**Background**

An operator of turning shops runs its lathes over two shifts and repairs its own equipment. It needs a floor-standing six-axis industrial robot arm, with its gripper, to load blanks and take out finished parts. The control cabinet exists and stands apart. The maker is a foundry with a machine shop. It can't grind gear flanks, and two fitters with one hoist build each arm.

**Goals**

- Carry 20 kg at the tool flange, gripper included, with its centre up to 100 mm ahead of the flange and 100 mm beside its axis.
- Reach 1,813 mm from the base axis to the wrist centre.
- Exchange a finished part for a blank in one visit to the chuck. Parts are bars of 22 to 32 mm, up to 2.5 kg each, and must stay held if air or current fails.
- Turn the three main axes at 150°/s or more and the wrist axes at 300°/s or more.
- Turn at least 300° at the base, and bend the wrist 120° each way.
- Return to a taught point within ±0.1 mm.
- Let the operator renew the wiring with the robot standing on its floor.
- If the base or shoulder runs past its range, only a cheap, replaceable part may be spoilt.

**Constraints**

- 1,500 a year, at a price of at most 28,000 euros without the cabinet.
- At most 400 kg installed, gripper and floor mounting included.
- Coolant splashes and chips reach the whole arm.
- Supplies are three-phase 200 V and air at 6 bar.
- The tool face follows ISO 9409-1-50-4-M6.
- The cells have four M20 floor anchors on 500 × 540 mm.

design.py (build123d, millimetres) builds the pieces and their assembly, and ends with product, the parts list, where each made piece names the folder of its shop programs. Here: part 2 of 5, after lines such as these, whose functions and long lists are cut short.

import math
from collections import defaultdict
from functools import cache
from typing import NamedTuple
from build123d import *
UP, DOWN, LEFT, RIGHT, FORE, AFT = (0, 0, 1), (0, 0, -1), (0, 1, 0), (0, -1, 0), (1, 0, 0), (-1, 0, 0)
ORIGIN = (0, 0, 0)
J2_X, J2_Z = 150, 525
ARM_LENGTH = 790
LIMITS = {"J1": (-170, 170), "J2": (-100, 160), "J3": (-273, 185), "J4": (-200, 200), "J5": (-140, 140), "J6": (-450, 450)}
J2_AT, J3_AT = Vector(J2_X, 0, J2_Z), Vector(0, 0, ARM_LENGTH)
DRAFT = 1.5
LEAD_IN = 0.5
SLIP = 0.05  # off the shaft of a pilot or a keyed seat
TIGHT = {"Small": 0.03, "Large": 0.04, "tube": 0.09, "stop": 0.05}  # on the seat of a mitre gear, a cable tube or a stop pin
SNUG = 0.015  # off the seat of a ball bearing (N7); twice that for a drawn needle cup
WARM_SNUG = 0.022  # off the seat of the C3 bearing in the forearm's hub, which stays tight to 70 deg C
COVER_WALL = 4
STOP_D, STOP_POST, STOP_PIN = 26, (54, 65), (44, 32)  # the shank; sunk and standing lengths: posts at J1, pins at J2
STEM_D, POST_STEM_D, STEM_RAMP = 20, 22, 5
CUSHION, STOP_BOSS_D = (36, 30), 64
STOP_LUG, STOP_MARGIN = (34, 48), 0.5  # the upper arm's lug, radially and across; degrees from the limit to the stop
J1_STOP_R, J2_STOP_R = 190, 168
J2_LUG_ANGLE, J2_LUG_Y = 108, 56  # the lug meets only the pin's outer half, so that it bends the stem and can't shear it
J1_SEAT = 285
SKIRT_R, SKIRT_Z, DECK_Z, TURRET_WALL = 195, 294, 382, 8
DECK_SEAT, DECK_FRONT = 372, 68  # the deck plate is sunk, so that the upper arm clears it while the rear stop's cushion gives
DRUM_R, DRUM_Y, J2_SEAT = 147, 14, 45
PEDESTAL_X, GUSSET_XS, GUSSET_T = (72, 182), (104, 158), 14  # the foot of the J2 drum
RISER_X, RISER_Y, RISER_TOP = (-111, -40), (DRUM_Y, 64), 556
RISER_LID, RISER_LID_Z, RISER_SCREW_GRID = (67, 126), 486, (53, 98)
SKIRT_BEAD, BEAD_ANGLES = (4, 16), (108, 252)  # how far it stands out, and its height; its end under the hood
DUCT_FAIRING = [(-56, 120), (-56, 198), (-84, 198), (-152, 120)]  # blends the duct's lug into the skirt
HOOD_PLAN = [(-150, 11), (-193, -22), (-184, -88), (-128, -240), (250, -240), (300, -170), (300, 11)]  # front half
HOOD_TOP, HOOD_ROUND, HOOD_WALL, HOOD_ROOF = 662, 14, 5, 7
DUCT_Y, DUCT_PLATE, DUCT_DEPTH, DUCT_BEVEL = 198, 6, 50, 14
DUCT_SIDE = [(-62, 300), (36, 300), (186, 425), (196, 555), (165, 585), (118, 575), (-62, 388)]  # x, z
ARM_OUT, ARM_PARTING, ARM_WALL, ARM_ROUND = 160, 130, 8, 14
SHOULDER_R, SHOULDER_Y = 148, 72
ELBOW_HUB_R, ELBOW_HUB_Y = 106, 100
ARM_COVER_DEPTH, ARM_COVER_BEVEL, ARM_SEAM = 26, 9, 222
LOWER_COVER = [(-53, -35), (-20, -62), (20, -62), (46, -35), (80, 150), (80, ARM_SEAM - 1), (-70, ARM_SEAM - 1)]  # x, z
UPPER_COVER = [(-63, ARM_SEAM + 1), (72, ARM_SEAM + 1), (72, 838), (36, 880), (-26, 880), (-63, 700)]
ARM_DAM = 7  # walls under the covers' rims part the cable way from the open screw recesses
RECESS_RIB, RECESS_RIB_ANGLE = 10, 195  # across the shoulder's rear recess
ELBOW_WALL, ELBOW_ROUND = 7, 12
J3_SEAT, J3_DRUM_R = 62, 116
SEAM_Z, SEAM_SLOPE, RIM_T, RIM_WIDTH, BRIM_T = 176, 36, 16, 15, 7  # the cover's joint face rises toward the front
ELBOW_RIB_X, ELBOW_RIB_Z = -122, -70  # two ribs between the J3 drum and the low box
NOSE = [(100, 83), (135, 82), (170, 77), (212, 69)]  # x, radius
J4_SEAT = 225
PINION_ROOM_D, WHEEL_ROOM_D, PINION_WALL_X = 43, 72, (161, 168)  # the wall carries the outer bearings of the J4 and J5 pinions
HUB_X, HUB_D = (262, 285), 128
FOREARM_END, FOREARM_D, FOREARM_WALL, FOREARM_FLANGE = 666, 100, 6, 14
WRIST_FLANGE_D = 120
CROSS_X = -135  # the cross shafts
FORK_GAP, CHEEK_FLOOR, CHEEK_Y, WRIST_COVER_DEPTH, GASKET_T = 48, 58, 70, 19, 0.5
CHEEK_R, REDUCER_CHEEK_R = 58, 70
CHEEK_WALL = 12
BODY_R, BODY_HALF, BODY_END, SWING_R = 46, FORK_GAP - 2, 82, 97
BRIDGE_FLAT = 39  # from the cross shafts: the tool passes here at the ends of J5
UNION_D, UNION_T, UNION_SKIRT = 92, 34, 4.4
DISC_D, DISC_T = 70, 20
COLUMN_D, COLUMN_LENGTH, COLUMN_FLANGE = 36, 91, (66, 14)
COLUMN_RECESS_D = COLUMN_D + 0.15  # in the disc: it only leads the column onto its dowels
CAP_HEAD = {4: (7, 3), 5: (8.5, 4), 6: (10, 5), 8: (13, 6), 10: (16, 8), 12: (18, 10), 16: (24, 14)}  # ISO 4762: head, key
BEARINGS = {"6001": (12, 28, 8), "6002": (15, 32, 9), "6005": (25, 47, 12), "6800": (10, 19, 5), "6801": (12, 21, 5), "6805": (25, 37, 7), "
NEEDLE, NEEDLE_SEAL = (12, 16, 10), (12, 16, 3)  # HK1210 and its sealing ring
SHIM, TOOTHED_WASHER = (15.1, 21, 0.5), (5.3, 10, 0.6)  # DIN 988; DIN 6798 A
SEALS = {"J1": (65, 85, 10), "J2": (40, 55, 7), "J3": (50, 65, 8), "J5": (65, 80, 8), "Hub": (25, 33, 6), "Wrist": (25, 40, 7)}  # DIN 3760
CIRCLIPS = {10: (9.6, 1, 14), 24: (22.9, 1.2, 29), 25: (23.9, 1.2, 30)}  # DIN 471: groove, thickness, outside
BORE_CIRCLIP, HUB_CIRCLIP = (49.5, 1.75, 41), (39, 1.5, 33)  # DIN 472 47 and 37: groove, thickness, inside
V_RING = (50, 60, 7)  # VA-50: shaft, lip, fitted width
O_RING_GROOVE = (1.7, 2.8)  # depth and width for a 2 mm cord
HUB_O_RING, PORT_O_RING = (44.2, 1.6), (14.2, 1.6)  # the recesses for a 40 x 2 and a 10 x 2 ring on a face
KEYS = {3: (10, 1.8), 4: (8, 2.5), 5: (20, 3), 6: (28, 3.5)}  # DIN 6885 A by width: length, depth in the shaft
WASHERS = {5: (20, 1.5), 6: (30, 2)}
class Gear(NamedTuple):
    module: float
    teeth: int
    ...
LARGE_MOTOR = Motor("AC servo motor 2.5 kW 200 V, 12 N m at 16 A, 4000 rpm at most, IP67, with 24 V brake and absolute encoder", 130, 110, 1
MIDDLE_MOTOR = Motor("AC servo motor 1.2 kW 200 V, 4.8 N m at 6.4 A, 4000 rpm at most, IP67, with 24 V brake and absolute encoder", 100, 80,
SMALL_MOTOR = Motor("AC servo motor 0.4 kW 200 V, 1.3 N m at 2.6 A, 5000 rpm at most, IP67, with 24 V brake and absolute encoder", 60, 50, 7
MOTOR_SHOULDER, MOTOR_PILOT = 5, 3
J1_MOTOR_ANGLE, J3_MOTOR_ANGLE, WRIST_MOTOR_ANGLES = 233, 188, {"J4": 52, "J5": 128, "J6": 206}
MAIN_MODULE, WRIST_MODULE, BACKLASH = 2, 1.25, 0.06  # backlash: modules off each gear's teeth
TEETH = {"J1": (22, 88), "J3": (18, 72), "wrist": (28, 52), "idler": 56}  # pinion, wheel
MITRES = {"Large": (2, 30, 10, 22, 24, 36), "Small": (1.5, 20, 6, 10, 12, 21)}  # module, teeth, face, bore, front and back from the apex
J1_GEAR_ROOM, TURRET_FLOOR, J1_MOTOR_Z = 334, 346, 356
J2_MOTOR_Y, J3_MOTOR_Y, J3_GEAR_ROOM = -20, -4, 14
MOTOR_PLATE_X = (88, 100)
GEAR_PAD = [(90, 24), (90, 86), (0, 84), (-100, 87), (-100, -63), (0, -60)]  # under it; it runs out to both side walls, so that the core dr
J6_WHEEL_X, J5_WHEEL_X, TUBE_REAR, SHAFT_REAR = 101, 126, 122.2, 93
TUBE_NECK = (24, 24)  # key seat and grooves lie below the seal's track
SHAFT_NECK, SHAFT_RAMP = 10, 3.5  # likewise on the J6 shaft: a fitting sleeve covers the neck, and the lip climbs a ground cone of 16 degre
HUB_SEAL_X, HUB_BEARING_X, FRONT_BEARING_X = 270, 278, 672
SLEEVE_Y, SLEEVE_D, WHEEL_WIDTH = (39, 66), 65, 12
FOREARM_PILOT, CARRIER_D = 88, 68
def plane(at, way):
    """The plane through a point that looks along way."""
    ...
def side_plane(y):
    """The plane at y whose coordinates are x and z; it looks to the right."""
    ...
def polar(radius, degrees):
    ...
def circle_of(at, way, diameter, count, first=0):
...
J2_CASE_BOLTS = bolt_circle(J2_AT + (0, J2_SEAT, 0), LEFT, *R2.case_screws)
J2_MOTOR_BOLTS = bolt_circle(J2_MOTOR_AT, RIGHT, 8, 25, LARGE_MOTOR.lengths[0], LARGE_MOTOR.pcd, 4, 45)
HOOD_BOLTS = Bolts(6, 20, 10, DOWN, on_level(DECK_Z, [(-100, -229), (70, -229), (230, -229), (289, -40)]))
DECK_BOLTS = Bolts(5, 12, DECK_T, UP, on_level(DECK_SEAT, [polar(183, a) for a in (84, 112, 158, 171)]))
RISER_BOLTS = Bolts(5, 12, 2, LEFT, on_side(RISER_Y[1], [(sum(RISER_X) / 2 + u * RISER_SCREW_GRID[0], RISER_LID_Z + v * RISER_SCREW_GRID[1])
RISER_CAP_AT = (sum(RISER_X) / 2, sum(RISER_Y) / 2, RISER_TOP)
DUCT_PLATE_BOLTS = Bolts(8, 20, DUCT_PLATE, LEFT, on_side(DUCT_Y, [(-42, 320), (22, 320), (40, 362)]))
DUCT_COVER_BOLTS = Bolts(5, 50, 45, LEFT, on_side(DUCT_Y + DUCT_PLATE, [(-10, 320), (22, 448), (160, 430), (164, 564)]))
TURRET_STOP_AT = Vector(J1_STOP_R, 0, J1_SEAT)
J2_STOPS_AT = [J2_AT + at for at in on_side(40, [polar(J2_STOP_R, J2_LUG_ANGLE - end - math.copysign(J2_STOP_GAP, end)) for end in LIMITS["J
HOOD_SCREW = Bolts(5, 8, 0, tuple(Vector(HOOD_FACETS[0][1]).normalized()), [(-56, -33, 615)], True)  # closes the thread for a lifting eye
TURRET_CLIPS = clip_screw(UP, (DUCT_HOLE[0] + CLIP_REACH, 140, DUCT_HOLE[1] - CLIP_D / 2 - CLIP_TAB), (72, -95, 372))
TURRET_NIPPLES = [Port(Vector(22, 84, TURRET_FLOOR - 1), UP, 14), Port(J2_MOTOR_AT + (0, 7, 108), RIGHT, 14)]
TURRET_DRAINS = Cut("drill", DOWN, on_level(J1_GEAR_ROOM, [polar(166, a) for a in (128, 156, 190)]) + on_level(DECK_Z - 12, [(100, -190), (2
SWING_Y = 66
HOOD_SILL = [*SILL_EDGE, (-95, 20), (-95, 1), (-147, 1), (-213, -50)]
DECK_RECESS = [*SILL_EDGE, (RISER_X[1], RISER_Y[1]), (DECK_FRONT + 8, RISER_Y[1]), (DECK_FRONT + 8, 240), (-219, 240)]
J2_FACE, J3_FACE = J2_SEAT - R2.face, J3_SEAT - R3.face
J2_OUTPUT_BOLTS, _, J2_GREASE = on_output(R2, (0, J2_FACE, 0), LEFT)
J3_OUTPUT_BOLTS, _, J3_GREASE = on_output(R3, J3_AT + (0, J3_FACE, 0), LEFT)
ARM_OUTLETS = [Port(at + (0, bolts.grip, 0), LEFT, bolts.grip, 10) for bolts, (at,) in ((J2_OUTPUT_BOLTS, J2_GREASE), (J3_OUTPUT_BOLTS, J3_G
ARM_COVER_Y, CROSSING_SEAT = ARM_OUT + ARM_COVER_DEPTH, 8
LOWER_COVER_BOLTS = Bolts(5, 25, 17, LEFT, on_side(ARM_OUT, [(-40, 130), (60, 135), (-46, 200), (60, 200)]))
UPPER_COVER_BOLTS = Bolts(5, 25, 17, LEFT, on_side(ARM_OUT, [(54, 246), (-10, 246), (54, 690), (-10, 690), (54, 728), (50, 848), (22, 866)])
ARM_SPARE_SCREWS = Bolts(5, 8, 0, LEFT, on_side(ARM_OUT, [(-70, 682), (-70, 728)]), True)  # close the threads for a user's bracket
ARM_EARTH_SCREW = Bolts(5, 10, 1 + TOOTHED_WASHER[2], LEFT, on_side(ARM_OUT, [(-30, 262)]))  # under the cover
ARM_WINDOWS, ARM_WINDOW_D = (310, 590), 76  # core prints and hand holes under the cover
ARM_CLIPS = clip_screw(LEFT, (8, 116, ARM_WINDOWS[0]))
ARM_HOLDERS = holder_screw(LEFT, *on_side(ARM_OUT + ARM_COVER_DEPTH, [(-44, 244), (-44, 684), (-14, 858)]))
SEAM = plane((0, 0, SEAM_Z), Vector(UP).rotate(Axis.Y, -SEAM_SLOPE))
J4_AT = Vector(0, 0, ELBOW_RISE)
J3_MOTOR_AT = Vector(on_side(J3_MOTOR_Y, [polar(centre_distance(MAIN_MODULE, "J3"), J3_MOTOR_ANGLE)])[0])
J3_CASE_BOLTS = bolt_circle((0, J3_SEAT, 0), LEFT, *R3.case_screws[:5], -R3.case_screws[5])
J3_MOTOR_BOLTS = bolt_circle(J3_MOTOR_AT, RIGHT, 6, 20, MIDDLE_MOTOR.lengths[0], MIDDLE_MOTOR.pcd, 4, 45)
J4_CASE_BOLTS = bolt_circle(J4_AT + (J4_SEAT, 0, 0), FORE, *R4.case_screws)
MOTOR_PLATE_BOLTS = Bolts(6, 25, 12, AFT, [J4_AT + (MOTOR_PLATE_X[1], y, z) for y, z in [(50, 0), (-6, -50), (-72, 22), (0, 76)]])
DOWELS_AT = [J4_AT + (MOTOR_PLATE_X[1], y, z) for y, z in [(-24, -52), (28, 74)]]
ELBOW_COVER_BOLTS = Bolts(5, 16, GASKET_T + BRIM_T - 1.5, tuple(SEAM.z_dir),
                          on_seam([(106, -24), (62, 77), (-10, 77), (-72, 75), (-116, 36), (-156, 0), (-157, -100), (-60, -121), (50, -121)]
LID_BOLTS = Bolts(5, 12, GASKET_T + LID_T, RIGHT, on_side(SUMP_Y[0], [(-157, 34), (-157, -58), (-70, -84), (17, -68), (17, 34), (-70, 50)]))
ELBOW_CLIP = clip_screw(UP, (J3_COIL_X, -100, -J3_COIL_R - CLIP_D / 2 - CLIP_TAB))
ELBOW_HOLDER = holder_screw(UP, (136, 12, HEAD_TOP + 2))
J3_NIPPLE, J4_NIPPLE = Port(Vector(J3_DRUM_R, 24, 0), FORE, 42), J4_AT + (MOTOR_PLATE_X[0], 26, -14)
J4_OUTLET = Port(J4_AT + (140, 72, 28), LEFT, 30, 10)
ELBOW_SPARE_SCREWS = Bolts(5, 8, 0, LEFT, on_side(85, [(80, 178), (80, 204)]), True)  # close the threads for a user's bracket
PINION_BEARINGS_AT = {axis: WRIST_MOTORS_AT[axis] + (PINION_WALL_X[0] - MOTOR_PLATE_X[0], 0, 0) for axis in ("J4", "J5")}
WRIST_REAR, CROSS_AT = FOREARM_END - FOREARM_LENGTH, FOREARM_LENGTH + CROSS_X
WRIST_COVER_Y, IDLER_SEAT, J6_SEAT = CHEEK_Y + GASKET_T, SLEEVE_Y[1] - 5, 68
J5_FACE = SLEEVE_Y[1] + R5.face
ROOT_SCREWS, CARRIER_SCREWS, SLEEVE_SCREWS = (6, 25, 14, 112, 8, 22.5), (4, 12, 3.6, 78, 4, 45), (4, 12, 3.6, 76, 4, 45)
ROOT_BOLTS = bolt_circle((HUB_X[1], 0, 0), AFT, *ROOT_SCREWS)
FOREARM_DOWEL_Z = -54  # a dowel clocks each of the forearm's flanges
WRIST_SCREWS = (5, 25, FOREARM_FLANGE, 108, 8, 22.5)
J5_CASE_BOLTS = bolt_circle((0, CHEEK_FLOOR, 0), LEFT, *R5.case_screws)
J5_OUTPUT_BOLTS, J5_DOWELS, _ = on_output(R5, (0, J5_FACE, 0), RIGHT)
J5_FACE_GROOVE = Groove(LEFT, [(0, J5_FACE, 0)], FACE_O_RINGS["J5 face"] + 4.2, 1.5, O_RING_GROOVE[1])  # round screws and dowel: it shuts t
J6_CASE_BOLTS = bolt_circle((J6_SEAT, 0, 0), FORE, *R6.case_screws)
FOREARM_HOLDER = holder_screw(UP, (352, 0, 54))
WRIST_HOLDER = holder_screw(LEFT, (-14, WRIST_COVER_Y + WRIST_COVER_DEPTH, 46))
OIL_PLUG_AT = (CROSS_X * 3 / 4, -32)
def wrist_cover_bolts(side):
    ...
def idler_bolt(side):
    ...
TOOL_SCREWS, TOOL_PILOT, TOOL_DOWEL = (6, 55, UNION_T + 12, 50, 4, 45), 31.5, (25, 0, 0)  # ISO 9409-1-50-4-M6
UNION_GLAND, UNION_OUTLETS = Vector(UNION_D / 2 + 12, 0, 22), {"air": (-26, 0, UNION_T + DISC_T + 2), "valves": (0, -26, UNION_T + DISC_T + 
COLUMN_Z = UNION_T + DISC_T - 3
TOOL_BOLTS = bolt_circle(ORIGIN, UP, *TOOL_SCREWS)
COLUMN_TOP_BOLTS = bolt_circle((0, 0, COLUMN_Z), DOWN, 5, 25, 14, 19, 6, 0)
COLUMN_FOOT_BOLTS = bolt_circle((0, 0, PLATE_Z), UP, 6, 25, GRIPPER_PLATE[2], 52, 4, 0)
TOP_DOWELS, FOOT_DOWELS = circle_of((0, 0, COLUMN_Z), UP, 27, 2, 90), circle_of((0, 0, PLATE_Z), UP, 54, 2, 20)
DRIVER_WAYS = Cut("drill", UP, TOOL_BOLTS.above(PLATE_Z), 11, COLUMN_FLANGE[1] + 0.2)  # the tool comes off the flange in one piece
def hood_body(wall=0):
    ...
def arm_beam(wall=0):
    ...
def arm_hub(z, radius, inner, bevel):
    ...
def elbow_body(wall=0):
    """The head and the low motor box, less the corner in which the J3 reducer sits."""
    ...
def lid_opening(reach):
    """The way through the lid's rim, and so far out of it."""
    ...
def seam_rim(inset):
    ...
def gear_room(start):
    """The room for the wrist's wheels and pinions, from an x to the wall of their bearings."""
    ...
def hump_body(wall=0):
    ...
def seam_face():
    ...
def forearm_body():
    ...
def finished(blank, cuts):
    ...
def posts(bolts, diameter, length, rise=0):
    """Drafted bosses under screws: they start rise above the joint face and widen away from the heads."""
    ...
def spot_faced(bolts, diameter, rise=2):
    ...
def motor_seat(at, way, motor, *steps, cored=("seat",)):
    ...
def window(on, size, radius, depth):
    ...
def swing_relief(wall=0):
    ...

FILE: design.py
@cache
def turret_blank():
    inner, ring = SKIRT_R - TURRET_WALL, R1.flange[0] / 2
    riser = (RISER_X[1] - RISER_X[0], RISER_Y[1] - RISER_Y[0])
    with BuildPart() as turret:
        add(revolved([(0, J1_SEAT), (ring, J1_SEAT), (ring + 2, SKIRT_Z), (SKIRT_R - 2, SKIRT_Z, 5), (SKIRT_R, DECK_Z), (0, DECK_Z)]))
        with BuildSketch(Plane.XY.offset(DECK_Z)):  # the tray under the hood
            add(outline(HOOD_PLAN, HOOD_ROUND))
        extrude(amount=12, dir=DOWN, taper=2 * DRAFT)
        add(slab(side_plane(DUCT_Y), outline([(-62, 300), (40, 300), (60, 320), (60, DECK_Z), (-62, DECK_Z)]), 24))  # the duct's lug
        add(faceted(walls(Plane.XY.offset(DECK_Z), DUCT_FAIRING, -2 * DRAFT) + [((-62, 0, 304), (-3, 0, -5))], 4, 0, [((0, 0, DECK_Z), UP)]))
        (out, height), (first, last) = SKIRT_BEAD, BEAD_ANGLES
        bead = [(inner + 1, SKIRT_Z), (SKIRT_R + out - 1, SKIRT_Z, 3), (SKIRT_R + out, SKIRT_Z + height, 3), (inner + 1, SKIRT_Z + height + 8)]
        add(Rot(0, 0, first) * Solid.revolve(Plane.XZ * outline(bead), last - first, Axis.Z))
        add(swing_relief(), mode=Mode.SUBTRACT)
        add(slab(Plane.XY.offset(DECK_SEAT), outline(DECK_RECESS), DECK_Z - DECK_SEAT), mode=Mode.SUBTRACT)
        with BuildPart(mode=Mode.SUBTRACT):  # the tub above the floor and the pocket under it
            add(revolved([(0, TURRET_FLOOR), (inner - 1, TURRET_FLOOR, 4), (inner, DECK_Z + 1), (0, DECK_Z + 1)]))
            add(revolved([(ring + 4, SKIRT_Z - 1), (inner - 1, SKIRT_Z - 1), (inner - 3, J1_GEAR_ROOM, 4), (ring + 6, J1_GEAR_ROOM, 4)]))
            add(swing_relief(TURRET_WALL), mode=Mode.SUBTRACT)
            add(slab(side_plane(DUCT_Y), outline([(-60, 280), (60, 280), (64, 390), (-64, 390)]), 26), mode=Mode.SUBTRACT)
            add([rod(at, DOWN, 16, at.Z - TURRET_FLOOR + 1) for at in DECK_BOLTS.above(1)], mode=Mode.SUBTRACT)
            add(slab(Plane.XY.offset(DECK_Z + 2), outline(HOOD_SILL), DECK_SEAT - DECK_Z - 4), mode=Mode.SUBTRACT)
        add(window(plane(J1_MOTOR_AT, UP).rotated((0, 0, J1_MOTOR_ANGLE)), (LARGE_MOTOR.square - 6,) * 2, 18, -12))
        add(rod(TURRET_STOP_AT, UP, STOP_BOSS_D, DECK_Z - 6 - J1_SEAT, DRAFT))
        add([rod(at, DOWN, 16, at.Z - TURRET_FLOOR + 2, 2 * DRAFT) for at in TURRET_CLIPS.above(2)])
        # the J2 drum with its cup, on a web that bridges the cable way
        cup = R2.pilot[0] / 2 + 10
        add(revolved([(0, J2_MOTOR_Y), (cup - 34, J2_MOTOR_Y), (cup - 30, J2_MOTOR_Y + 6), (cup, J2_MOTOR_Y + 6, 8), (cup, DRUM_Y), (DRUM_R, DRUM_Y), (DRUM_R, J2_SEAT + 3), (0, J2_SEAT + 3)], plane(J2_AT, LEFT)))
        web = [(RISER_X[1] - 4, DECK_Z + 1), (46, DECK_Z + 1), (46, TURRET_FLOOR - 2), (188, TURRET_FLOOR - 2), (280, DECK_Z - 6), (288, J2_Z), (20, J2_Z + 30), (RISER_X[1] - 4, 480)]
        add(slab(side_plane(DRUM_Y), outline(web), -24))
        add(slab(Plane.XY.offset(DECK_Z + DECK_T), outline([(RISER_X[1] - 8, 30), (62, 30), (62, RISER_Y[1] - 1), (RISER_X[1] - 8, RISER_Y[1] - 1)]), -TURRET_WALL))
        foot, under = TURRET_FLOOR - 2, J2_Z - DRUM_R - 3
        pedestal = [(J2_MOTOR_Y + 8, foot), (SWING_Y - 6, foot), (SWING_Y - 6, under), (DRUM_Y + 2, under), (DRUM_Y + 2, 430), (J2_MOTOR_Y + 8, 430)]  # y, z
        add(slab(Plane.YZ.offset(PEDESTAL_X[0]), outline(pedestal), PEDESTAL_X[1] - PEDESTAL_X[0]))
        for x in GUSSET_XS:  # from under the J2 motor back to the skirt
            toe = -math.sqrt((SKIRT_R - 3) ** 2 - (x + GUSSET_T) ** 2)
            add(slab(Plane.YZ.offset(x), outline([(toe, foot), (0, foot), (0, 422), (J2_MOTOR_Y - 12, 422), (toe, DECK_Z - 2)]), GUSSET_T))
        add([rod(at, RIGHT, STOP_BOSS_D, STOP_PIN[0] + 6) for at in J2_STOPS_AT])
        add(window(plane(RISER_CAP_AT, UP), riser, 6, TURRET_FLOOR - 2 - RISER_TOP))
        add(window(plane((RISER_CAP_AT[0], RISER_Y[1], RISER_LID_Z), LEFT), (RISER_SCREW_GRID[0] - 13, RISER_LID[1] - 12), 8, 8 - riser[1]), mode=Mode.SUBTRACT)
    return turret.part


TURRET_CUTS = (bores((0, 0, J1_SEAT), DOWN, ("seat", R1.pilot[0], 11), ("room", 190, J1_GEAR_ROOM - J1_SEAT), ("seat", SEALS["J1"][1], 59), ("room", 68, 62), cored=True)
               + J1_CASE_BOLTS.tapped() + stop_seats([TURRET_STOP_AT], DOWN, STOP_POST) + HOOD_BOLTS.clear(3) + [TURRET_DRAINS]
               + motor_seat(J1_MOTOR_AT, UP, LARGE_MOTOR, ("room", 52, 47), ("flat", 34, 55)) + J1_MOTOR_BOLTS.tapped()
               + DECK_BOLTS.tapped() + spot_faced(TURRET_CLIPS, 18) + Bolts(8, 10, 0, UP, [RISER_CAP_AT]).tapped()
               + [cut for port in TURRET_NIPPLES for cut in port.cuts()]
               + bores(J2_AT + (0, SWING_Y + 1, 0), LEFT, ("room", 2 * DRUM_R + 2, SWING_Y + 1 - J2_SEAT))
               + bores(J2_AT + (0, J2_SEAT, 0), LEFT, ("seat", R2.pilot[0], 46), cored=True) + J2_CASE_BOLTS.tapped() + RISER_BOLTS.tapped()
               + stop_seats(J2_STOPS_AT, LEFT, STOP_PIN)
               + DUCT_PLATE_BOLTS.tapped() + [DUCT_NOTCH]
               + bores(J2_MOTOR_AT, RIGHT, ("seat", LARGE_MOTOR.pilot, 4), ("seat", SEALS["J2"][1], 14), ("room", 44, 23)) + J2_MOTOR_BOLTS.tapped())


def make_turret():
    return finished(turret_blank(), TURRET_CUTS)


@cache
def turret_hood_blank():
    gap = R2.pilot[0] / 2 + 12
    with BuildPart() as hood:
        add(hood_body())
        add(Pos(0, 0, HOOD_WALL - HOOD_ROOF) * hood_body(HOOD_WALL), mode=Mode.SUBTRACT)
        add([rod(at, UP, 16, 20, -2 * DRAFT) for at in HOOD_BOLTS.points])
        notch = [(J2_X - gap - 6, DECK_Z - 1), (J2_X + gap + 6, DECK_Z - 1), (J2_X + gap, J2_Z + gap, gap - 1), (J2_X - gap, J2_Z + gap, gap - 1)]
        add(slab(side_plane(DRUM_Y), outline(notch), 32), mode=Mode.SUBTRACT)
        x, _, z = J2_STOPS_AT[0]
        add(window(plane((x, DRUM_Y, DECK_Z), RIGHT), (STOP_BOSS_D + 6, 2 * (z - DECK_Z) + STOP_BOSS_D + 6), 30, 16), mode=Mode.SUBTRACT)  # room for the stop's boss
    return hood.part


def make_turret_hood():
    return finished(turret_hood_blank(), HOOD_BOLTS.tapped() + HOOD_SCREW.tapped())


def cover_blank(corners, y, depth, bevel, bolts, holders=()):
    with BuildPart() as cover:
        add(tray(corners, y, depth, bevel))
        with BuildPart(mode=Mode.SUBTRACT):
            add(tray(corners, y, depth, bevel, COVER_WALL))
            add([rod(at, LEFT, 12, depth, 2 * DRAFT) for at in bolts.points], mode=Mode.SUBTRACT)
            for at in holders:
                add(rod(Vector(at) - (0, 9, 0), LEFT, 12, 9, 2 * DRAFT), mode=Mode.SUBTRACT)
    return cover.part


@cache
def duct_cover_blank():
    return cover_blank(DUCT_SIDE, DUCT_Y + DUCT_PLATE, DUCT_DEPTH, DUCT_BEVEL, DUCT_COVER_BOLTS)


@cache
def lower_arm_cover_blank():
    with BuildPart() as cover:
        add(cover_blank(LOWER_COVER, ARM_OUT, ARM_COVER_DEPTH, ARM_COVER_BEVEL, LOWER_COVER_BOLTS))
        add(rod((0, ARM_COVER_Y - CROSSING_SEAT, 0), LEFT, V_RING[0] + 14, CROSSING_SEAT - 2, 8 * DRAFT))  # holds the J2 cable tube
    return cover.part


@cache
def upper_arm_cover_blank():
    return cover_blank(UPPER_COVER, ARM_OUT, ARM_COVER_DEPTH, ARM_COVER_BEVEL, UPPER_COVER_BOLTS, ARM_HOLDERS.points)


DUCT_COVER_CUTS = DUCT_COVER_BOLTS.clear(6)
LOWER_COVER_CUTS = LOWER_COVER_BOLTS.clear(10) + bores((0, ARM_COVER_Y, 0), LEFT, ("seat", V_RING[0], CROSSING_SEAT + 1), cored=True)
UPPER_COVER_CUTS = UPPER_COVER_BOLTS.clear(10) + ARM_HOLDERS.tapped(9)


def make_duct_cover():
    return finished(duct_cover_blank(), DUCT_COVER_CUTS)


def make_lower_arm_cover():
    return finished(lower_arm_cover_blank(), LOWER_COVER_CUTS)


def make_upper_arm_cover():
    return finished(upper_arm_cover_blank(), UPPER_COVER_CUTS)


def stop_lug(radius, tip, root, size=STOP_LUG, draft=DRAFT):
    """A drafted block on the upper arm, from its tip at one y to its root at another."""
    out = Vector(on_side(0, [polar(1, J2_LUG_ANGLE)])[0])
    with BuildPart(mode=Mode.PRIVATE) as lug:
        with BuildSketch(Plane(out * radius + (0, tip, 0), x_dir=out, z_dir=(0, root - tip, 0))):
            RectangleRounded(*size, 5)
        extrude(amount=abs(root - tip), taper=-draft)
    return lug.part


@cache
def arm_outside():
    with BuildPart(mode=Mode.PRIVATE) as arm:
        add(arm_beam())
        add([arm_hub(0, SHOULDER_R, SHOULDER_Y, 22), arm_hub(ARM_LENGTH, ELBOW_HUB_R, ELBOW_HUB_Y, 16)])
    return arm.part


@cache
def arm_room():
    """The hollow of the upper arm with the screw recesses and windows, through which its core is held."""
    with BuildPart(mode=Mode.PRIVATE) as room:
        add(arm_beam(ARM_WALL))
        upper_way = [(-63, 600), (120, 600), (120, 880), *UPPER_COVER[-2:]]
        for z, radius, floor, way in ((0, 112, J2_FACE + J2_OUTPUT_BOLTS.grip, LOWER_COVER), (ARM_LENGTH, 69, J3_FACE + J3_OUTPUT_BOLTS.grip, upper_way)):
            rim = outline(way, ARM_DAM + 2)
            inside, covered = (slab(side_plane(ARM_OUT + 30), face, 130) for face in (Face(rim.outer_wire().offset_2d(-ARM_DAM)), rim))
            recess = revolved([(0, floor + 2), (radius - 1, floor + 2, 2), (radius + 1, ARM_OUT + 25), (0, ARM_OUT + 25)], plane((0, 0, z), LEFT))
            add(rod((0, floor + 5, z), RIGHT, 2 * radius + 20, 60), mode=Mode.SUBTRACT)
            add(rod((0, floor, z), LEFT, 2 * (radius + ARM_WALL), 80) - inside, mode=Mode.SUBTRACT)
            add([*(recess & inside).solids(), *(recess - covered).solids()])
        add(stop_lug(J2_STOP_R - 16, 100, 60, (80, 76)), mode=Mode.SUBTRACT)  # a pad ties the stop's lug to the hub
        rib = walls(side_plane(ARM_OUT - 4), [(52, -RECESS_RIB / 2), (120, -RECESS_RIB / 2), (120, RECESS_RIB / 2), (52, RECESS_RIB / 2)], -1)
        add(Rot(0, -RECESS_RIB_ANGLE, 0) * faceted(rib + [((0, ARM_OUT - 4, 0), LEFT)], 3, 0, [((0, J2_FACE, 0), RIGHT)]), mode=Mode.SUBTRACT)
        add([rod((0, ARM_PARTING + 10, z), LEFT, ARM_WINDOW_D, 45) for z in ARM_WINDOWS])
        add(posts(ARM_CLIPS, 16, 40, 2), mode=Mode.SUBTRACT)
    return room.part


@cache
def upper_arm_blank():
    with BuildPart() as arm:
        add(arm_outside())
        add(arm_room(), mode=Mode.SUBTRACT)
        add([stop_lug(J2_STOP_R - 2, J2_LUG_Y, 86), stop_lug(J2_STOP_R - 2, SHOULDER_Y - 1, 83, draft=45)])  # with a flared root
        split(bisect_by=side_plane(ARM_OUT), keep=Keep.TOP)
    return arm.part


ARM_SCREW_CUTS = J2_OUTPUT_BOLTS.clear(ARM_OUT - J2_FACE - J2_OUTPUT_BOLTS.grip) + J3_OUTPUT_BOLTS.clear(ARM_OUT - J3_FACE - J3_OUTPUT_BOLTS.grip)

ARM_OUTLET_CUTS = [cut for port in ARM_OUTLETS for cut in port.cuts()]
ARM_CUTS = (bores((0, SHOULDER_Y, 0), RIGHT, ("seat", R2.output[0], J2_FACE - SHOULDER_Y))
            + bores(J3_AT + (0, ELBOW_HUB_Y, 0), RIGHT, ("seat", R3.output[0], J3_FACE - ELBOW_HUB_Y), ("room", 50, 24))
            + ARM_SCREW_CUTS + ARM_OUTLET_CUTS + port_seal(J2_GREASE, RIGHT) + port_seal(J3_GREASE, RIGHT) + LOWER_COVER_BOLTS.tapped() + UPPER_COVER_BOLTS.tapped()
            + spot_faced(ARM_CLIPS, 18) + ARM_SPARE_SCREWS.tapped() + ARM_EARTH_SCREW.tapped()
            + zero_slot((SHOULDER_R - 2, SHOULDER_Y, 0), FORE, RIGHT, 6) + zero_slot(J3_AT + (ELBOW_HUB_R - 1, ELBOW_HUB_Y, 0), FORE, RIGHT, 6))


def make_upper_arm():
    return finished(upper_arm_blank(), ARM_CUTS)


def elbow_rib(corners, tops):
    """A drafted rib that stands on the parting, under the facets that form its top."""
    return faceted(walls(side_plane(0), corners, -DRAFT) + tops, 2, 0, [((0, 1, 0), RIGHT)])


@cache
def elbow_housing_blank():
    (x, z), t, (pad_x, pad_y, pad_z) = (ELBOW_RIB_X, ELBOW_RIB_Z), ELBOW_WALL + 2, ELBOW_HOLDER.points[0]
    with BuildPart() as housing:
        add(elbow_body())
        add(revolved([(0, 0), (J3_DRUM_R + 2, 0), (J3_DRUM_R, J3_SEAT - 8), (J3_DRUM_R - 4, J3_SEAT + 3), (0, J3_SEAT + 3)], plane(ORIGIN, LEFT)))
        add(revolved([(0, NOSE[0][0] + 4), *[(r, x + 4) for x, r in NOSE], (R4.flange[0] / 2, J4_SEAT), (0, J4_SEAT)], plane(J4_AT, FORE)))
        pad = [facet for side in (-1, 1) for facet in parted((pad_x + 15 * side, 0, 0), (side, 0, 0), LEFT)] + [((0, pad_y + 14, 0), LEFT), ((0, -16, 0), RIGHT)]
        add(faceted(pad, 8, 0, [((0, 0, pad_z), UP), ((0, 0, pad_z - 40), DOWN)]))  # for the hose holder
        add(rod(J3_MOTOR_AT + (0, 5, 0), LEFT, 92, 24, -8 * DRAFT))
        for width, top in ((t, 72), (3 * t, 52)):  # its foot merges into the drum
            add(elbow_rib([(x, 10), (x + width, 10), (x + width, top), (x, top)], [((0, 26, 10), (0, 10, -1))]))
        add(elbow_rib([(-152, z), (-84, z), (-84, z + t), (-152, z + t)], [((0, 50, 0), LEFT), ((-100, 50, 0), (-5, 6, 0))]))
        with BuildPart(mode=Mode.SUBTRACT):  # the room, less the rim, the drum's wall and the pads
            add(elbow_body(ELBOW_WALL))
            add(Solid.extrude(Face(seam_rim(-20), [seam_rim(RIM_WIDTH)]), -SEAM.z_dir * RIM_T), mode=Mode.SUBTRACT)
            add(revolved([(0, 3), (85, 3), (88, 34), (J3_DRUM_R + 4, 34), (J3_DRUM_R + 6, 100), (0, 100)], plane(ORIGIN, LEFT)), mode=Mode.SUBTRACT)
            add(slab(plane(J4_AT + (MOTOR_PLATE_X[1], 0, 0), FORE), outline(GEAR_PAD), 30), mode=Mode.SUBTRACT)
            add(window(plane(J3_MOTOR_AT, LEFT), (MIDDLE_MOTOR.square - 2,) * 2, 12, 10), mode=Mode.SUBTRACT)
            add(posts(ELBOW_CLIP, 16, 90, 2) + posts(ELBOW_COVER_BOLTS, 14, 17, 1)[:1], mode=Mode.SUBTRACT)
        add([gear_room(MOTOR_PLATE_X[1]), lid_opening(1)], mode=Mode.SUBTRACT)
    return housing.part


ELBOW_CUTS = (bores((0, J3_SEAT + 26, 0), LEFT, ("room", R3.flange[0] + 8, 26))
              + bores((0, J3_SEAT, 0), LEFT, ("seat", R3.pilot[0], 15), ("room", 154, J3_SEAT - J3_GEAR_ROOM), ("seat", SEALS["J3"][1], 56), ("room", 53, 63), cored=True)
              + J3_CASE_BOLTS.tapped() + ELBOW_SPARE_SCREWS.tapped()
              + motor_seat(J3_MOTOR_AT, RIGHT, MIDDLE_MOTOR, ("room", 44, 40), ("flat", 24, 46), cored=("seat", "room")) + J3_MOTOR_BOLTS.tapped() + LID_BOLTS.tapped()
              + J3_NIPPLE.cuts() + J4_OUTLET.cuts()
              + bores(J4_AT + (J4_SEAT, 0, 0), FORE, ("seat", R4.pilot[0], J4_SEAT - PINION_WALL_X[1]), cored=True) + J4_CASE_BOLTS.tapped()
              + MOTOR_PLATE_BOLTS.tapped() + [Cut("ream", AFT, DOWELS_AT, 5, 9)]
              + [cut for at in PINION_BEARINGS_AT.values()
                 for cut in bores(at - (3, 0, 0), AFT, ("room", PINION_ROOM_D - 2, 3), ("seat", BEARINGS["6801"][1] - SNUG, 3 + BEARINGS["6801"][2]), ("flat", 18, 11))]
              + spot_faced(ELBOW_CLIP, 18) + ELBOW_HOLDER.tapped() + ELBOW_COVER_BOLTS.tapped())


def make_elbow_housing():
    return finished(elbow_housing_blank(), ELBOW_CUTS)


@cache
def elbow_cover_blank():
    rim = seam_face().outer_wire()
    with BuildPart() as cover:
        add(hump_body())
        add(Solid.make_loft([rim, Pos(SEAM.z_dir * BRIM_T) * scale(rim, 0.99, about=seam_face().center(), mode=Mode.PRIVATE).wire()], ruled=True))
        add(hump_body(COVER_WALL), mode=Mode.SUBTRACT)
    return cover.part


ELBOW_COVER_CUTS = ELBOW_COVER_BOLTS._replace(grip=ELBOW_COVER_BOLTS.grip - GASKET_T).clear(2)


def make_elbow_cover():
    return finished(elbow_cover_blank(), ELBOW_COVER_CUTS)


@cache
def forearm_room():
    root, r, neck = HUB_X[1], FOREARM_D / 2 - FOREARM_WALL, FOREARM_PILOT / 2 - 2
    return revolved([(0, root - 40), (neck, root - 40), (neck, root + 14), (r + 2, root + 40), (neck, FOREARM_END - 30), (neck, FOREARM_END + 40), (0, FOREARM_END + 40)], plane(ORIGIN, FORE))


@cache
def forearm_blank():
    with BuildPart() as forearm:
        add(forearm_body())
        add(posts(FOREARM_HOLDER, 24, 12, 2))
        add(forearm_room(), mode=Mode.SUBTRACT)
    return forearm.part


WRIST_BOLTS = bolt_circle((FOREARM_END, 0, 0), AFT, *WRIST_SCREWS)
FOREARM_CUTS = (bores((HUB_X[1], 0, 0), AFT, ("seat", FOREARM_PILOT, 6)) + bores((FOREARM_END, 0, 0), FORE, ("seat", FOREARM_PILOT, 10))
                + ROOT_BOLTS.tapped() + WRIST_BOLTS.clear() + spot_faced(FOREARM_HOLDER._replace(length=16), 26)
                + dowel_holes([(HUB_X[1], 0, FOREARM_DOWEL_Z)], AFT) + dowel_holes([(FOREARM_END, 0, FOREARM_DOWEL_Z)], FORE))


def screw_pockets(bolts, rim):  # milled from the side, not spot-faced from behind
    head, length, pockets = CAP_HEAD[bolts.size][0], bolts.length + bolts.size + 2, []
    for at in bolts.above(bolts.grip + length / 2):
        way = max((UP, DOWN, LEFT, RIGHT), key=lambda way: at.dot(Vector(way)))
        rise = rim / 2 - at.dot(Vector(way))
        pockets.append(Pocket(way, [at + Vector(way) * rise], FORE, (length, head + 6), 3, math.ceil(rise + head / 2 + 0.3)))
    return pockets


WRIST_POCKETS = screw_pockets(WRIST_BOLTS, WRIST_FLANGE_D)


def make_forearm():
    return finished(forearm_blank(), WRIST_POCKETS + FOREARM_CUTS)


def cheek_outline(side, inset=0):
    return belt_shape(CHEEK_R, REDUCER_CHEEK_R if side > 0 else CHEEK_R, inset)


@cache
def wrist_housing_blank():
    """The pattern parts at z = 0; the bridge and the insides of the cheeks lean away from there."""
    with BuildPart() as housing:
        add(revolved([(0, WRIST_REAR), (WRIST_FLANGE_D / 2, WRIST_REAR), (WRIST_FLANGE_D / 2, WRIST_REAR + 19, 6), (50, WRIST_REAR + 40), (49, CROSS_X), (0, CROSS_X)], plane(ORIGIN, FORE)))
        add(rod((CROSS_X, -CHEEK_FLOOR, 0), LEFT, 102, 2 * CHEEK_FLOOR))
        flats = [Vector(FORE).rotate(Axis.Y, end - math.copysign(90, end)) for end in LIMITS["J5"]]
        for at, way in parted((-SWING_R, 0, 0), FORE, UP) + [(way * BRIDGE_FLAT + (CROSS_X, 0, 0), way) for way in flats]:
            split(bisect_by=Plane(at, z_dir=way), keep=Keep.BOTTOM)
        for side in (1, -1):
            with BuildPart():
                add(slab(side_plane(side * (FORK_GAP - 1)), cheek_outline(side), side * (FORK_GAP - 1 - CHEEK_Y)))
                for at, way in parted((0, side * FORK_GAP, 0), (0, -side, 0), UP):
                    split(bisect_by=Plane(at, z_dir=way), keep=Keep.BOTTOM)
            inward = (0, -side, 0)
            extrude(plane((0, side * CHEEK_Y, 0), inward) * cheek_outline(side, CHEEK_WALL), CHEEK_Y - CHEEK_FLOOR - 3, inward, taper=2 * DRAFT, mode=Mode.SUBTRACT)
            add(rod((CROSS_X / 2, side * (SLEEVE_Y[1] + 2), 0), (0, -side, 0), 22, 10, 2 * DRAFT))
    return housing.part


def cheek_cuts(side):
    way, floor = (0, side, 0), side * (CHEEK_FLOOR + 4)
    cuts = bores((CROSS_X, floor, 0), way, ("room", 88, 4)) + bores((CROSS_X, side * CHEEK_FLOOR, 0), way, ("seat", SLEEVE_D, CHEEK_FLOOR + 4), cored=True)
    cuts += bores((0, floor, 0), way, ("room", 106 if side > 0 else 88, 4))
    cuts += bores((0, side * CHEEK_FLOOR, 0), way, ("seat", R5.nose[0] if side > 0 else SLEEVE_D, 14), cored=True)
    cuts += bolt_circle((CROSS_X, side * CHEEK_FLOOR, 0), way, *SLEEVE_SCREWS).tapped()
    cuts += (J5_CASE_BOLTS if side > 0 else bolt_circle((0, -CHEEK_FLOOR, 0), way, *SLEEVE_SCREWS)).tapped(10)
    cuts += bores((CROSS_X / 2, side * (SLEEVE_Y[1] + 3), 0), way, ("flat", 24, 3), ("seat", 12, 8))
    return cuts + idler_bolt(side).tapped(13) + wrist_cover_bolts(side).tapped()


WRIST_HOUSING_CUTS = (bores((WRIST_REAR, 0, 0), AFT, ("seat", CARRIER_D, 45), cored=True) + bolt_circle((WRIST_REAR, 0, 0), AFT, *WRIST_SCREWS).tapped()
                      + bolt_circle((WRIST_REAR, 0, 0), AFT, *CARRIER_SCREWS).tapped() + cheek_cuts(1) + cheek_cuts(-1)
                      + dowel_holes([(WRIST_REAR, 0, FOREARM_DOWEL_Z)], AFT) + zero_slot((REDUCER_CHEEK_R, CHEEK_Y, 0), FORE, LEFT, CHEEK_Y - FORK_GAP + 0.5))


def make_wrist_housing():
    return finished(wrist_housing_blank(), WRIST_HOUSING_CUTS)


@cache
def wrist_cover_blank(side):
    far, way, y = REDUCER_CHEEK_R if side > 0 else CHEEK_R, (0, side, 0), side * WRIST_COVER_Y
    with BuildPart() as cover:
        extrude(plane((0, y, 0), way) * belt_shape(CHEEK_R, far), WRIST_COVER_DEPTH, way, taper=2 * DRAFT)
        chamfer(cover.faces().sort_by(Axis(ORIGIN, way))[-1].edges(), 8)
        extrude(plane((0, y, 0), way) * belt_shape(CHEEK_R, far, CHEEK_WALL), WRIST_COVER_DEPTH - 5, way, taper=4 * DRAFT, mode=Mode.SUBTRACT)
        bosses = [(OIL_PLUG_AT, 17)] + [((x, z), 12) for x, _, z in WRIST_HOLDER.points if side > 0]
        add([rod((x, y + side * 10, z), way, d, 6, 2 * DRAFT) for (x, z), d in bosses])
    return cover.part


def wrist_cover_cuts(side):
    way, top = (0, side, 0), side * (WRIST_COVER_Y + WRIST_COVER_DEPTH)
    plug = [Cut("flat", way, on_side(top + side, [OIL_PLUG_AT]), 16, 2), Cut("tap", way, on_side(top - side, [OIL_PLUG_AT]), 10, 10, pitch=1)]
    return wrist_cover_bolts(side).clear(9) + plug + (WRIST_HOLDER.tapped(9) if side > 0 else [])


def make_left_wrist_cover():
    return finished(wrist_cover_blank(1), wrist_cover_cuts(1))


def make_right_wrist_cover():
    return finished(wrist_cover_blank(-1), wrist_cover_cuts(-1))


@cache
def wrist_body_blank():
    with BuildPart() as body:
        add(revolved([(0, -BODY_HALF), (BODY_R + 1, -BODY_HALF), (BODY_R + 3, 0), (BODY_R + 1, BODY_HALF), (0, BODY_HALF)], plane(ORIGIN, LEFT)))
        add(rod(ORIGIN, FORE, 2 * BODY_R - 1, BODY_END))
    return body.part


WRIST_BODY_CUTS = (bores((0, BODY_HALF, 0), LEFT, ("room", R5.nose[0] + 4, 14), ("seat", R5.output[0], BODY_HALF - J5_FACE), cored=True)
                   + bores((0, -BODY_HALF, 0), RIGHT, ("seat", BEARINGS["6713"][1] - SNUG, 15), ("room", 73, 17), ("room", 60, 66), cored=True)
                   + J5_OUTPUT_BOLTS.clear() + [Cut("ream", LEFT, J5_DOWELS, 6, J5_OUTPUT_BOLTS.grip + 1), J5_FACE_GROOVE]
                   + bores((BODY_END, 0, 0), FORE, ("room", R6.flange[0] + 1, BODY_END - J6_SEAT), ("seat", R6.pilot[0], 35), ("room", 36, 64), cored=True) + J6_CASE_BOLTS.tapped()
                   + zero_slot((BODY_END, R6.flange[0] / 2 - 1, 0), LEFT, FORE, 4))  # serves J5 and J6


def make_wrist_body():
    return finished(wrist_body_blank(), WRIST_BODY_CUTS)


# ================================================================ Turned pieces and gears

class Turned(NamedTuple):
    """A round piece that stands on z = 0. Outside and inside are steps of a diameter and a length."""
    outside: list
    inside: list = []
    cuts: list = []
    gear: Gear = None
    key: int = 0  # width of the keyway in the bore, or in the shaft if key_at is given
    key_at: float = 0
    circlips: tuple = ()  # where each groove starts
    grooves: list = []  # for an O-ring or a bore circlip: the diameter it is cut from, its root, start and width
    key_length: float = 0  # of a keyway that ends inside the bore
    ramp: float = 0  # the length of a cone in place of the first shoulder

    @property
    def length(self):
        return sum(length for _, length in self.outside)

    def diameter_at(self, z):
        return next(d for d, start, end in spans(self.outside) if start <= z <= end)


def spans(steps):
    """Diameter, start and end of each step."""
    z, found = 0, []
    for d, length in steps:
        found.append((d, z, z + length))
        z += length
    return found


def contour(steps, side, ramp=0):
    """The (radius, z) line of the steps, with every open corner broken; side is 1 outside and -1 in a bore."""
    points, beyond = [], -side * math.inf
    sizes = [beyond] + [d for d, _ in steps] + [beyond]
    for (d, start, end), before, after in zip(spans(steps), sizes, sizes[2:]):
        a, b = (min(LEAD_IN, side * (d - other) / 4, (end - start) * 0.3) for other in (before, after))
        points += [(d / 2 - side * a, start), (d / 2, start + a)] if a > 0 else [(d / 2, start)]
        points += [(d / 2, end - b), (d / 2 - side * b, end)] if b > 0 else [(d / 2, end)]
    if ramp:
        (first, shoulder), (second, _) = steps[:2]
        start = shoulder - ramp * (first > second)
        points = [p for p in points if p[1] < start] + [(first / 2, start), (second / 2, start + ramp)] + [p for p in points if p[1] > start + ramp]
    return points


def flank(module, teeth, count=5):
    """Radius and half angle along one flank of an involute tooth, from root to tip."""
    pitch, pressure = module * teeth / 2, math.radians(20)
    base, root, tip = pitch * math.cos(pressure), pitch - 1.25 * module, pitch + module
    involute = lambda radius: math.tan(angle := math.acos(min(base / radius, 1))) - angle
    half = (math.pi / 2 - BACKLASH) * module / (2 * pitch) + involute(pitch)
    start = max(base, root)
    radii = [root] * (root < base) + [start + (tip - start) * k / (count - 1) for k in range(count)]
    return [(r, math.degrees(half - involute(r))) for r in radii]


def toothed(gear):
    """The outline of a spur gear, with a tooth on the x axis."""
    side, edges, step = flank(gear.module, gear.teeth, 3), [], 360 / gear.teeth
    for k in range(gear.teeth):
        rising, falling = ([polar(r, k * step + way * half) for r, half in side] for way in (-1, 1))
        for points in (rising, falling):
            edges += [Edge.make_three_point_arc(*points[-3:])] + ([Edge.make_line(*points[:2])] if len(points) > 3 else [])
        edges += [Edge.make_line(rising[-1], falling[-1]), Edge.make_line(falling[0], polar(side[0][0], (k + 1) * step - side[0][1]))]
    return Face(Wire(edges))


def key_body(width, height):
    """A round-ended key, or its slot, that lies along z and rises from x = 0."""
    with BuildSketch(mode=Mode.PRIVATE) as sketch:
        SlotOverall(KEYS[width][0], width, rotation=90)
    return slab(Plane.YZ, sketch.sketch.face(), height)


def keyway_reach(bore, width):
    return bore / 2 + width - KEYS[width][1] + 0.3


def hub_keyway(bore, width, length):
    return Solid.make_box(keyway_reach(bore, width), width, length, Plane((0, -width / 2, 0)))


def turned(piece):
    with BuildPart() as part:
        with BuildSketch(Plane.XZ):
            Polygon(*contour(piece.outside, 1, piece.ramp), *reversed(contour(piece.inside, -1) or [(0, 0), (0, piece.length)]), align=None)
            for z in piece.circlips:
                groove, thickness, _ = CIRCLIPS[round(piece.diameter_at(z))]
                with Locations((groove / 2, z)):
                    Rectangle(2, thickness + 0.1, align=Align.MIN, mode=Mode.SUBTRACT)
            for mouth, root, z, width in piece.grooves:
                with Locations((mouth / 2, z + width / 2)):
                    Rectangle(abs(mouth - root), width, mode=Mode.SUBTRACT)
        revolve(axis=Axis.Z)
        if piece.gear:
            extrude(toothed(piece.gear), piece.length, UP, mode=Mode.INTERSECT)
        if piece.key_at:
            add(Pos(round(piece.diameter_at(piece.key_at)) / 2 - KEYS[piece.key][1], 0, piece.key_at) * key_body(piece.key, piece.key), mode=Mode.SUBTRACT)
        elif piece.key:
            add(hub_keyway(piece.inside[0][0], piece.key, piece.key_length or piece.length), mode=Mode.SUBTRACT)
        machine(piece.cuts)
    return part.part


def pinion(motor, module, pair, hub, length, width):
    gear = Gear(module, TEETH[pair][0], length - width, length)
    return Turned([(hub, gear.start), (gear.tip, width)], [(motor.shaft[0], length)], gear=gear, key=motor.key)


def straddled_pinion(end, width=14):
    """A long pinion. Its tip runs in a bearing of its own, which takes most of the tooth force; it floats on the motor's keyed shaft, with 0.3 of end play.
    The keyway runs out into a cross hole."""
    gear, (journal, _, seat), socket = Gear(WRIST_MODULE, TEETH["wrist"][0], end - width, end), BEARINGS["6801"], SMALL_MOTOR.shaft[1] - MOTOR_SHOULDER
    length = PINION_WALL_X[0] + seat - MOTOR_PLATE_X[0] - MOTOR_SHOULDER
    outside = [(26, gear.start), (gear.tip, width), (15, length - end - seat - 0.3), (journal - 0.01, seat + 0.3)]
    return Turned(outside, [(SMALL_MOTOR.shaft[0], socket + 3), (8.5, length - socket - 3)], [Cut("drill", FORE, [(13, 0, socket)], 6, 9)], gear, SMALL_MOTOR.key, key_length=socket)


SPIGOT = 3


def gear_bolts(reducer):
    return bolt_circle((0, 0, SPIGOT), UP, *reducer.gear_screws)


def centre_gear(reducer, module, pair, width, recess):
    gear, web = Gear(module, TEETH[pair][1], SPIGOT, SPIGOT + width), reducer.gear_screws[2]
    return Turned([(reducer.bore + 6 - 0.02, SPIGOT), (gear.tip, width)], [(reducer.bore + 2, SPIGOT + web), (recess, width - web)], gear_bolts(reducer).clear(), gear)


def cable_tube(reducer, length, bore):
    return Turned([(reducer.bore + 6, 3), (reducer.bore + TIGHT["tube"], 20), (reducer.bore - 1, length - 23)], [(bore, length)])


def ring_seat(sizes, tight=SNUG):
    _, outside, width = sizes
    return outside - tight, width


def end_screw(z):
    """The screw that draws a wrist wheel onto a shaft that ends at z."""
    return Bolts(5, 12, WASHERS[5][1] + 0.2, UP, [(0, 0, z)], True)


def o_ring_groove(diameter, z):
    return diameter, diameter - 2 * O_RING_GROOVE[0], z, O_RING_GROOVE[1]


def sleeve_cuts(nose=0):
    """Screw holes, and the oil ways that make one bath of both cheeks and both mitre rooms: one cover's plug fills it, the other vents and drains it."""
    length = SLEEVE_Y[1] - SLEEVE_Y[0] + nose
    return bolt_circle((0, 0, CHEEK_FLOOR - SLEEVE_Y[0] + nose), UP, *SLEEVE_SCREWS).clear(4.4) + [Cut("drill", UP, circle_of((0, 0, length), UP, 48, 4), 6, length + 0.2)]


def stop_pin(lengths, stem):
    """The shank tapers to the stem inside its seat; the tip has a thread for a puller."""
    return Turned([(STOP_D + TIGHT["stop"], lengths[0]), *stem], cuts=[Cut("tap", UP, [(0, 0, sum(lengths))], 8, 12)], ramp=STEM_RAMP)


def cross_shaft(size, collar):
    """Collar, shim, inner rings, spacer and wheel clamp solid; the shim is picked to set the mitre pair's backlash."""
    bore, front, back = MITRES[size][3:]
    length, shoulder = SLEEVE_Y[1] + WHEEL_WIDTH - 0.2 - front, SLEEVE_Y[0] - SHIM[2]
    steps = [(bore + TIGHT[size], back - front), (collar, shoulder - back), (BEARINGS["6002"][0] + 0.01, SLEEVE_Y[1] - shoulder - 0.2), (WHEEL_BORE - 0.02, WHEEL_WIDTH)]
    return Turned(steps, cuts=end_screw(length).tapped(), key=4, key_at=length - WHEEL_WIDTH / 2)


WHEEL_BORE, WHEEL_GEAR, IDLER_GEAR = 12, Gear(WRIST_MODULE, TEETH["wrist"][1], 2, WHEEL_WIDTH), Gear(WRIST_MODULE, TEETH["idler"], 0, 10)
PINIONS = {"J1": pinion(LARGE_MOTOR, MAIN_MODULE, "J1", 36, 40, 20), "J3": pinion(MIDDLE_MOTOR, MAIN_MODULE, "J3", 28, 33, 18),
           "J4": straddled_pinion(67), "J5": straddled_pinion(46), "J6": pinion(SMALL_MOTOR, WRIST_MODULE, "wrist", 26, 26, 17)}
CENTRE_GEARS = {"J1": centre_gear(R1, MAIN_MODULE, "J1", 18, 152), "J3": centre_gear(R3, MAIN_MODULE, "J3", 16, 122), "J4": centre_gear(R4, WRIST_MODULE, "wrist", 12, 53)}
CABLE_TUBES = {"J1": cable_tube(R1, TURRET_FLOOR - BASE_SEAT, 58), "J3": cable_tube(R3, J3_FACE, 44)}
# It turns with the arm and reaches through the duct plate; its collar backs a V-ring, whose lip runs on that plate.
J2_CABLE_TUBE = Turned([(V_RING[0] + TIGHT["tube"], CROSSING_SEAT), (V_RING[1], DUCT_Y - V_RING[2] - ARM_COVER_Y), (V_RING[0], V_RING[2] + DUCT_PLATE + 2)],
                       [(44, CROSSING_SEAT + DUCT_Y + DUCT_PLATE + 2 - ARM_COVER_Y)])
WRIST_WHEEL = Turned([(20, 2), (WHEEL_GEAR.tip, WHEEL_WIDTH - 2)], [(WHEEL_BORE, WHEEL_WIDTH)], gear=WHEEL_GEAR, key=4)
SHAFT_WHEEL = WRIST_WHEEL._replace(inside=[(SHAFT_NECK, WHEEL_WIDTH)], key=3)
TUBE_WHEEL = Turned([(WHEEL_GEAR.tip, WHEEL_WIDTH)], [(TUBE_NECK[0], WHEEL_WIDTH)], gear=WHEEL_GEAR._replace(start=0), key=4)
IDLER = Turned([(IDLER_GEAR.tip, 10)], [(24, 2), ring_seat(BEARINGS["6001"])], gear=IDLER_GEAR)
IDLER_PIN = Turned([(12 - SLIP, 4.5), (16, 4), (12, 7.8)], [(5.5, 16.3)])
BEARING_GAP = SLEEVE_Y[1] - SLEEVE_Y[0] - 2 * BEARINGS["6002"][2]
BEARING_SPACER = Turned([(20, BEARING_GAP)], [(15.2, BEARING_GAP)])  # as long as its sleeve's shoulder
BEARING_SLEEVE = Turned([(SLEEVE_D - 0.02, CHEEK_FLOOR - SLEEVE_Y[0]), (86, SLEEVE_Y[1] - CHEEK_FLOOR)],
                        [ring_seat(BEARINGS["6002"]), (27, BEARING_GAP), ring_seat(BEARINGS["6002"])], sleeve_cuts())
AXLE_NOSE = SEALS["J5"][2]
AXLE_SLEEVE = Turned([(SLEEVE_D - 0.01, CHEEK_FLOOR - SLEEVE_Y[0] + AXLE_NOSE), BEARING_SLEEVE.outside[1]], [(34, AXLE_NOSE), *BEARING_SLEEVE.inside],
                     sleeve_cuts(AXLE_NOSE), grooves=[o_ring_groove(SLEEVE_D, 21)])
LARGE_CROSS_SHAFT, SMALL_CROSS_SHAFT = cross_shaft("Large", 26), cross_shaft("Small", 20)
TUBE_LENGTH, NEEDLE_SUNK = CROSS_AT - MITRES["Large"][4] - TUBE_REAR, 16  # the front needle bearing lies behind the shrunk-on gear, and its seal behind it
SEALED_NEEDLE = (*NEEDLE[:2], NEEDLE[2] + NEEDLE_SEAL[2])
DRIVE_TUBE = Turned([(TUBE_NECK[0] - 0.01, TUBE_NECK[1]), (24.99, TUBE_LENGTH - TUBE_NECK[1] - 12), (MITRES["Large"][3] + TIGHT["Large"], 12)],
                    [ring_seat(NEEDLE, 2 * SNUG), (14, TUBE_LENGTH - NEEDLE[2] - SEALED_NEEDLE[2] - NEEDLE_SUNK), ring_seat(SEALED_NEEDLE, 2 * SNUG), (NEEDLE[1] + 0.2, NEEDLE_SUNK)],
                    key=4, key_at=J5_WHEEL_X + WHEEL_WIDTH / 2 - TUBE_REAR,
                    circlips=tuple(x - TUBE_REAR for x in (J5_WHEEL_X - 1.3, J5_WHEEL_X + WHEEL_WIDTH, FRONT_BEARING_X - 1.3, FRONT_BEARING_X + BEARINGS["6005"][2])))
# The J6 shaft takes its place from the tube's front end, through a thrust washer; the bush at the rear is faced to leave 0.2 of end float. It slides freely in the motor plate's bearing.
SHAFT_SHOULDER = J6_WHEEL_X + WHEEL_WIDTH
DRIVE_SHAFT = Turned([(SHAFT_NECK - 0.02, SHAFT_SHOULDER - SHAFT_REAR), (NEEDLE[0] - 0.02, CROSS_AT - MITRES["Small"][5] - SHAFT_SHOULDER), (MITRES["Small"][3] + TIGHT["Small"], 9)],
                     key=SHAFT_WHEEL.key, key_at=J6_WHEEL_X + WHEEL_WIDTH / 2 - SHAFT_REAR, circlips=(J6_WHEEL_X - 1.1 - SHAFT_REAR,), ramp=SHAFT_RAMP)
BEARING_CARRIER = Turned([(FOREARM_PILOT - SLIP, 8), (CARRIER_D - SLIP, 22)], [SEALS["Wrist"][1:], (36, 4), (41, 3), (BEARINGS["6005"][1] - SNUG, 16)],
                         bolt_circle((0, 0, 8), DOWN, *CARRIER_SCREWS).clear(4.4),
                         grooves=[o_ring_groove(CARRIER_D, 13), (BEARINGS["6005"][1], BORE_CIRCLIP[0], 26, BORE_CIRCLIP[1] + 0.1)])
HUB_BOLTS = bolt_circle((0, 0, J4_SEAT - R4.face - HUB_X[0]), UP, *R4.output_screws)
HUB_T, HUB_SPIGOT, HUB_CIRCLIP_X = HUB_X[1] - HUB_X[0], 5, HUB_BEARING_X + BEARINGS["6805"][2]
FOREARM_HUB = Turned([(HUB_D, HUB_T), (FOREARM_PILOT - SLIP, HUB_SPIGOT)],  # the bearing's outer ring lies between a shoulder and a circlip
                     [(R4.output[0], 4), HUB_O_RING, (30, HUB_SEAL_X - HUB_X[0] - 4 - HUB_O_RING[1]), (SEALS["Hub"][1], HUB_BEARING_X - HUB_SEAL_X),
                      (BEARINGS["6805"][1] - WARM_SNUG, HUB_X[1] + HUB_SPIGOT - HUB_BEARING_X)],
                     HUB_BOLTS.clear(10) + bolt_circle((0, 0, HUB_T), DOWN, *ROOT_SCREWS).clear(HUB_T - ROOT_BOLTS.grip) + dowel_holes([(0, FOREARM_DOWEL_Z, HUB_T)], UP)
                     + zero_slot(polar(HUB_D / 2, -R4.zero), (*polar(1, -R4.zero), 0), DOWN, 8),
                     grooves=[(BEARINGS["6805"][1], HUB_CIRCLIP[0], HUB_CIRCLIP_X - HUB_X[0], HUB_CIRCLIP[1] + 0.1)])

FLANGE_T = 17
FLANGE_BOLTS = bolt_circle((0, 0, 3), UP, *R6.output_screws)
TOOL_FLANGE = Turned([(63, FLANGE_T)], [(R6.output[0], 3), (16, 8), (TOOL_PILOT, 6)],  # ISO 9409-1-50-4-M6
                     FLANGE_BOLTS.clear(5.5) + bolt_circle((0, 0, FLANGE_T), UP, *TOOL_SCREWS).tapped(14) + [Cut("ream", UP, [(*TOOL_DOWEL[:2], FLANGE_T)], 6, 7)]
                     + zero_slot((63 / 2, 0, 0), FORE, DOWN, 6))
POST = stop_pin(STOP_POST, [(POST_STEM_D, STOP_POST[1] - CUSHION[1]), (STEM_D, CUSHION[1])])
PIN = stop_pin(STOP_PIN, [(STEM_D, STOP_PIN[1])])
DISC_BOLTS = TOOL_BOLTS._replace(grip=TOOL_BOLTS.grip - UNION_T, points=TOOL_BOLTS.above(UNION_T))
GRIPPER_DISC = Turned([(TOOL_PILOT - SLIP, 5), (DISC_D, DISC_T)], [(28, 8), (10, 14), (COLUMN_RECESS_D, 3)],
                      [c._replace(points=[Vector(p) + (0, 0, 5 - UNION_T) for p in c.points]) for c in DISC_BOLTS.clear(8) + COLUMN_TOP_BOLTS.clear() + hole_and_slot(TOP_DOWELS, UP)]
                      + dowel_slot((*TOOL_DOWEL[:2], 5), (0, 0, 5), DOWN, 6, 7) + [Cut("drill", UP, [(x, y, DISC_T + 5) for x, y, _ in UNION_OUTLETS.values()], 11, DISC_T + 0.2)])
COLUMN_CUTS = COLUMN_TOP_BOLTS.tapped() + COLUMN_FOOT_BOLTS.tapped(COLUMN_FLANGE[1]) + dowel_holes(TOP_DOWELS, DOWN) + hole_and_slot(FOOT_DOWELS, UP) + [DRIVER_WAYS]
GRIPPER_COLUMN = Turned([(COLUMN_D - SLIP, COLUMN_LENGTH - COLUMN_FLANGE[1]), COLUMN_FLANGE],
                        cuts=[c._replace(points=[Vector(p) - (0, 0, COLUMN_Z) for p in c.points]) for c in COLUMN_CUTS])


def make_j1_pinion():
    return turned(PINIONS["J1"])


def make_j3_pinion():
    return turned(PINIONS["J3"])


def make_j4_pinion():
    return turned(PINIONS["J4"])


def make_j5_pinion():
    return turned(PINIONS["J5"])


def make_j6_pinion():
    return turned(PINIONS["J6"])


def make_j1_centre_gear():
    return turned(CENTRE_GEARS["J1"])


def make_j3_centre_gear():
    return turned(CENTRE_GEARS["J3"])


def make_j4_centre_gear():
    return turned(CENTRE_GEARS["J4"])


def make_j1_cable_tube():
    return turned(CABLE_TUBES["J1"])


def make_j2_cable_tube():
    return turned(J2_CABLE_TUBE)


def make_j3_cable_tube():
    return turned(CABLE_TUBES["J3"])


def make_wrist_wheel():
    return turned(WRIST_WHEEL)


def make_shaft_wheel():
    return turned(SHAFT_WHEEL)


def make_tube_wheel():
    return turned(TUBE_WHEEL)


def make_idler():
    return turned(IDLER)


def make_idler_pin():
    return turned(IDLER_PIN)


def make_bearing_sleeve():
    return turned(BEARING_SLEEVE)
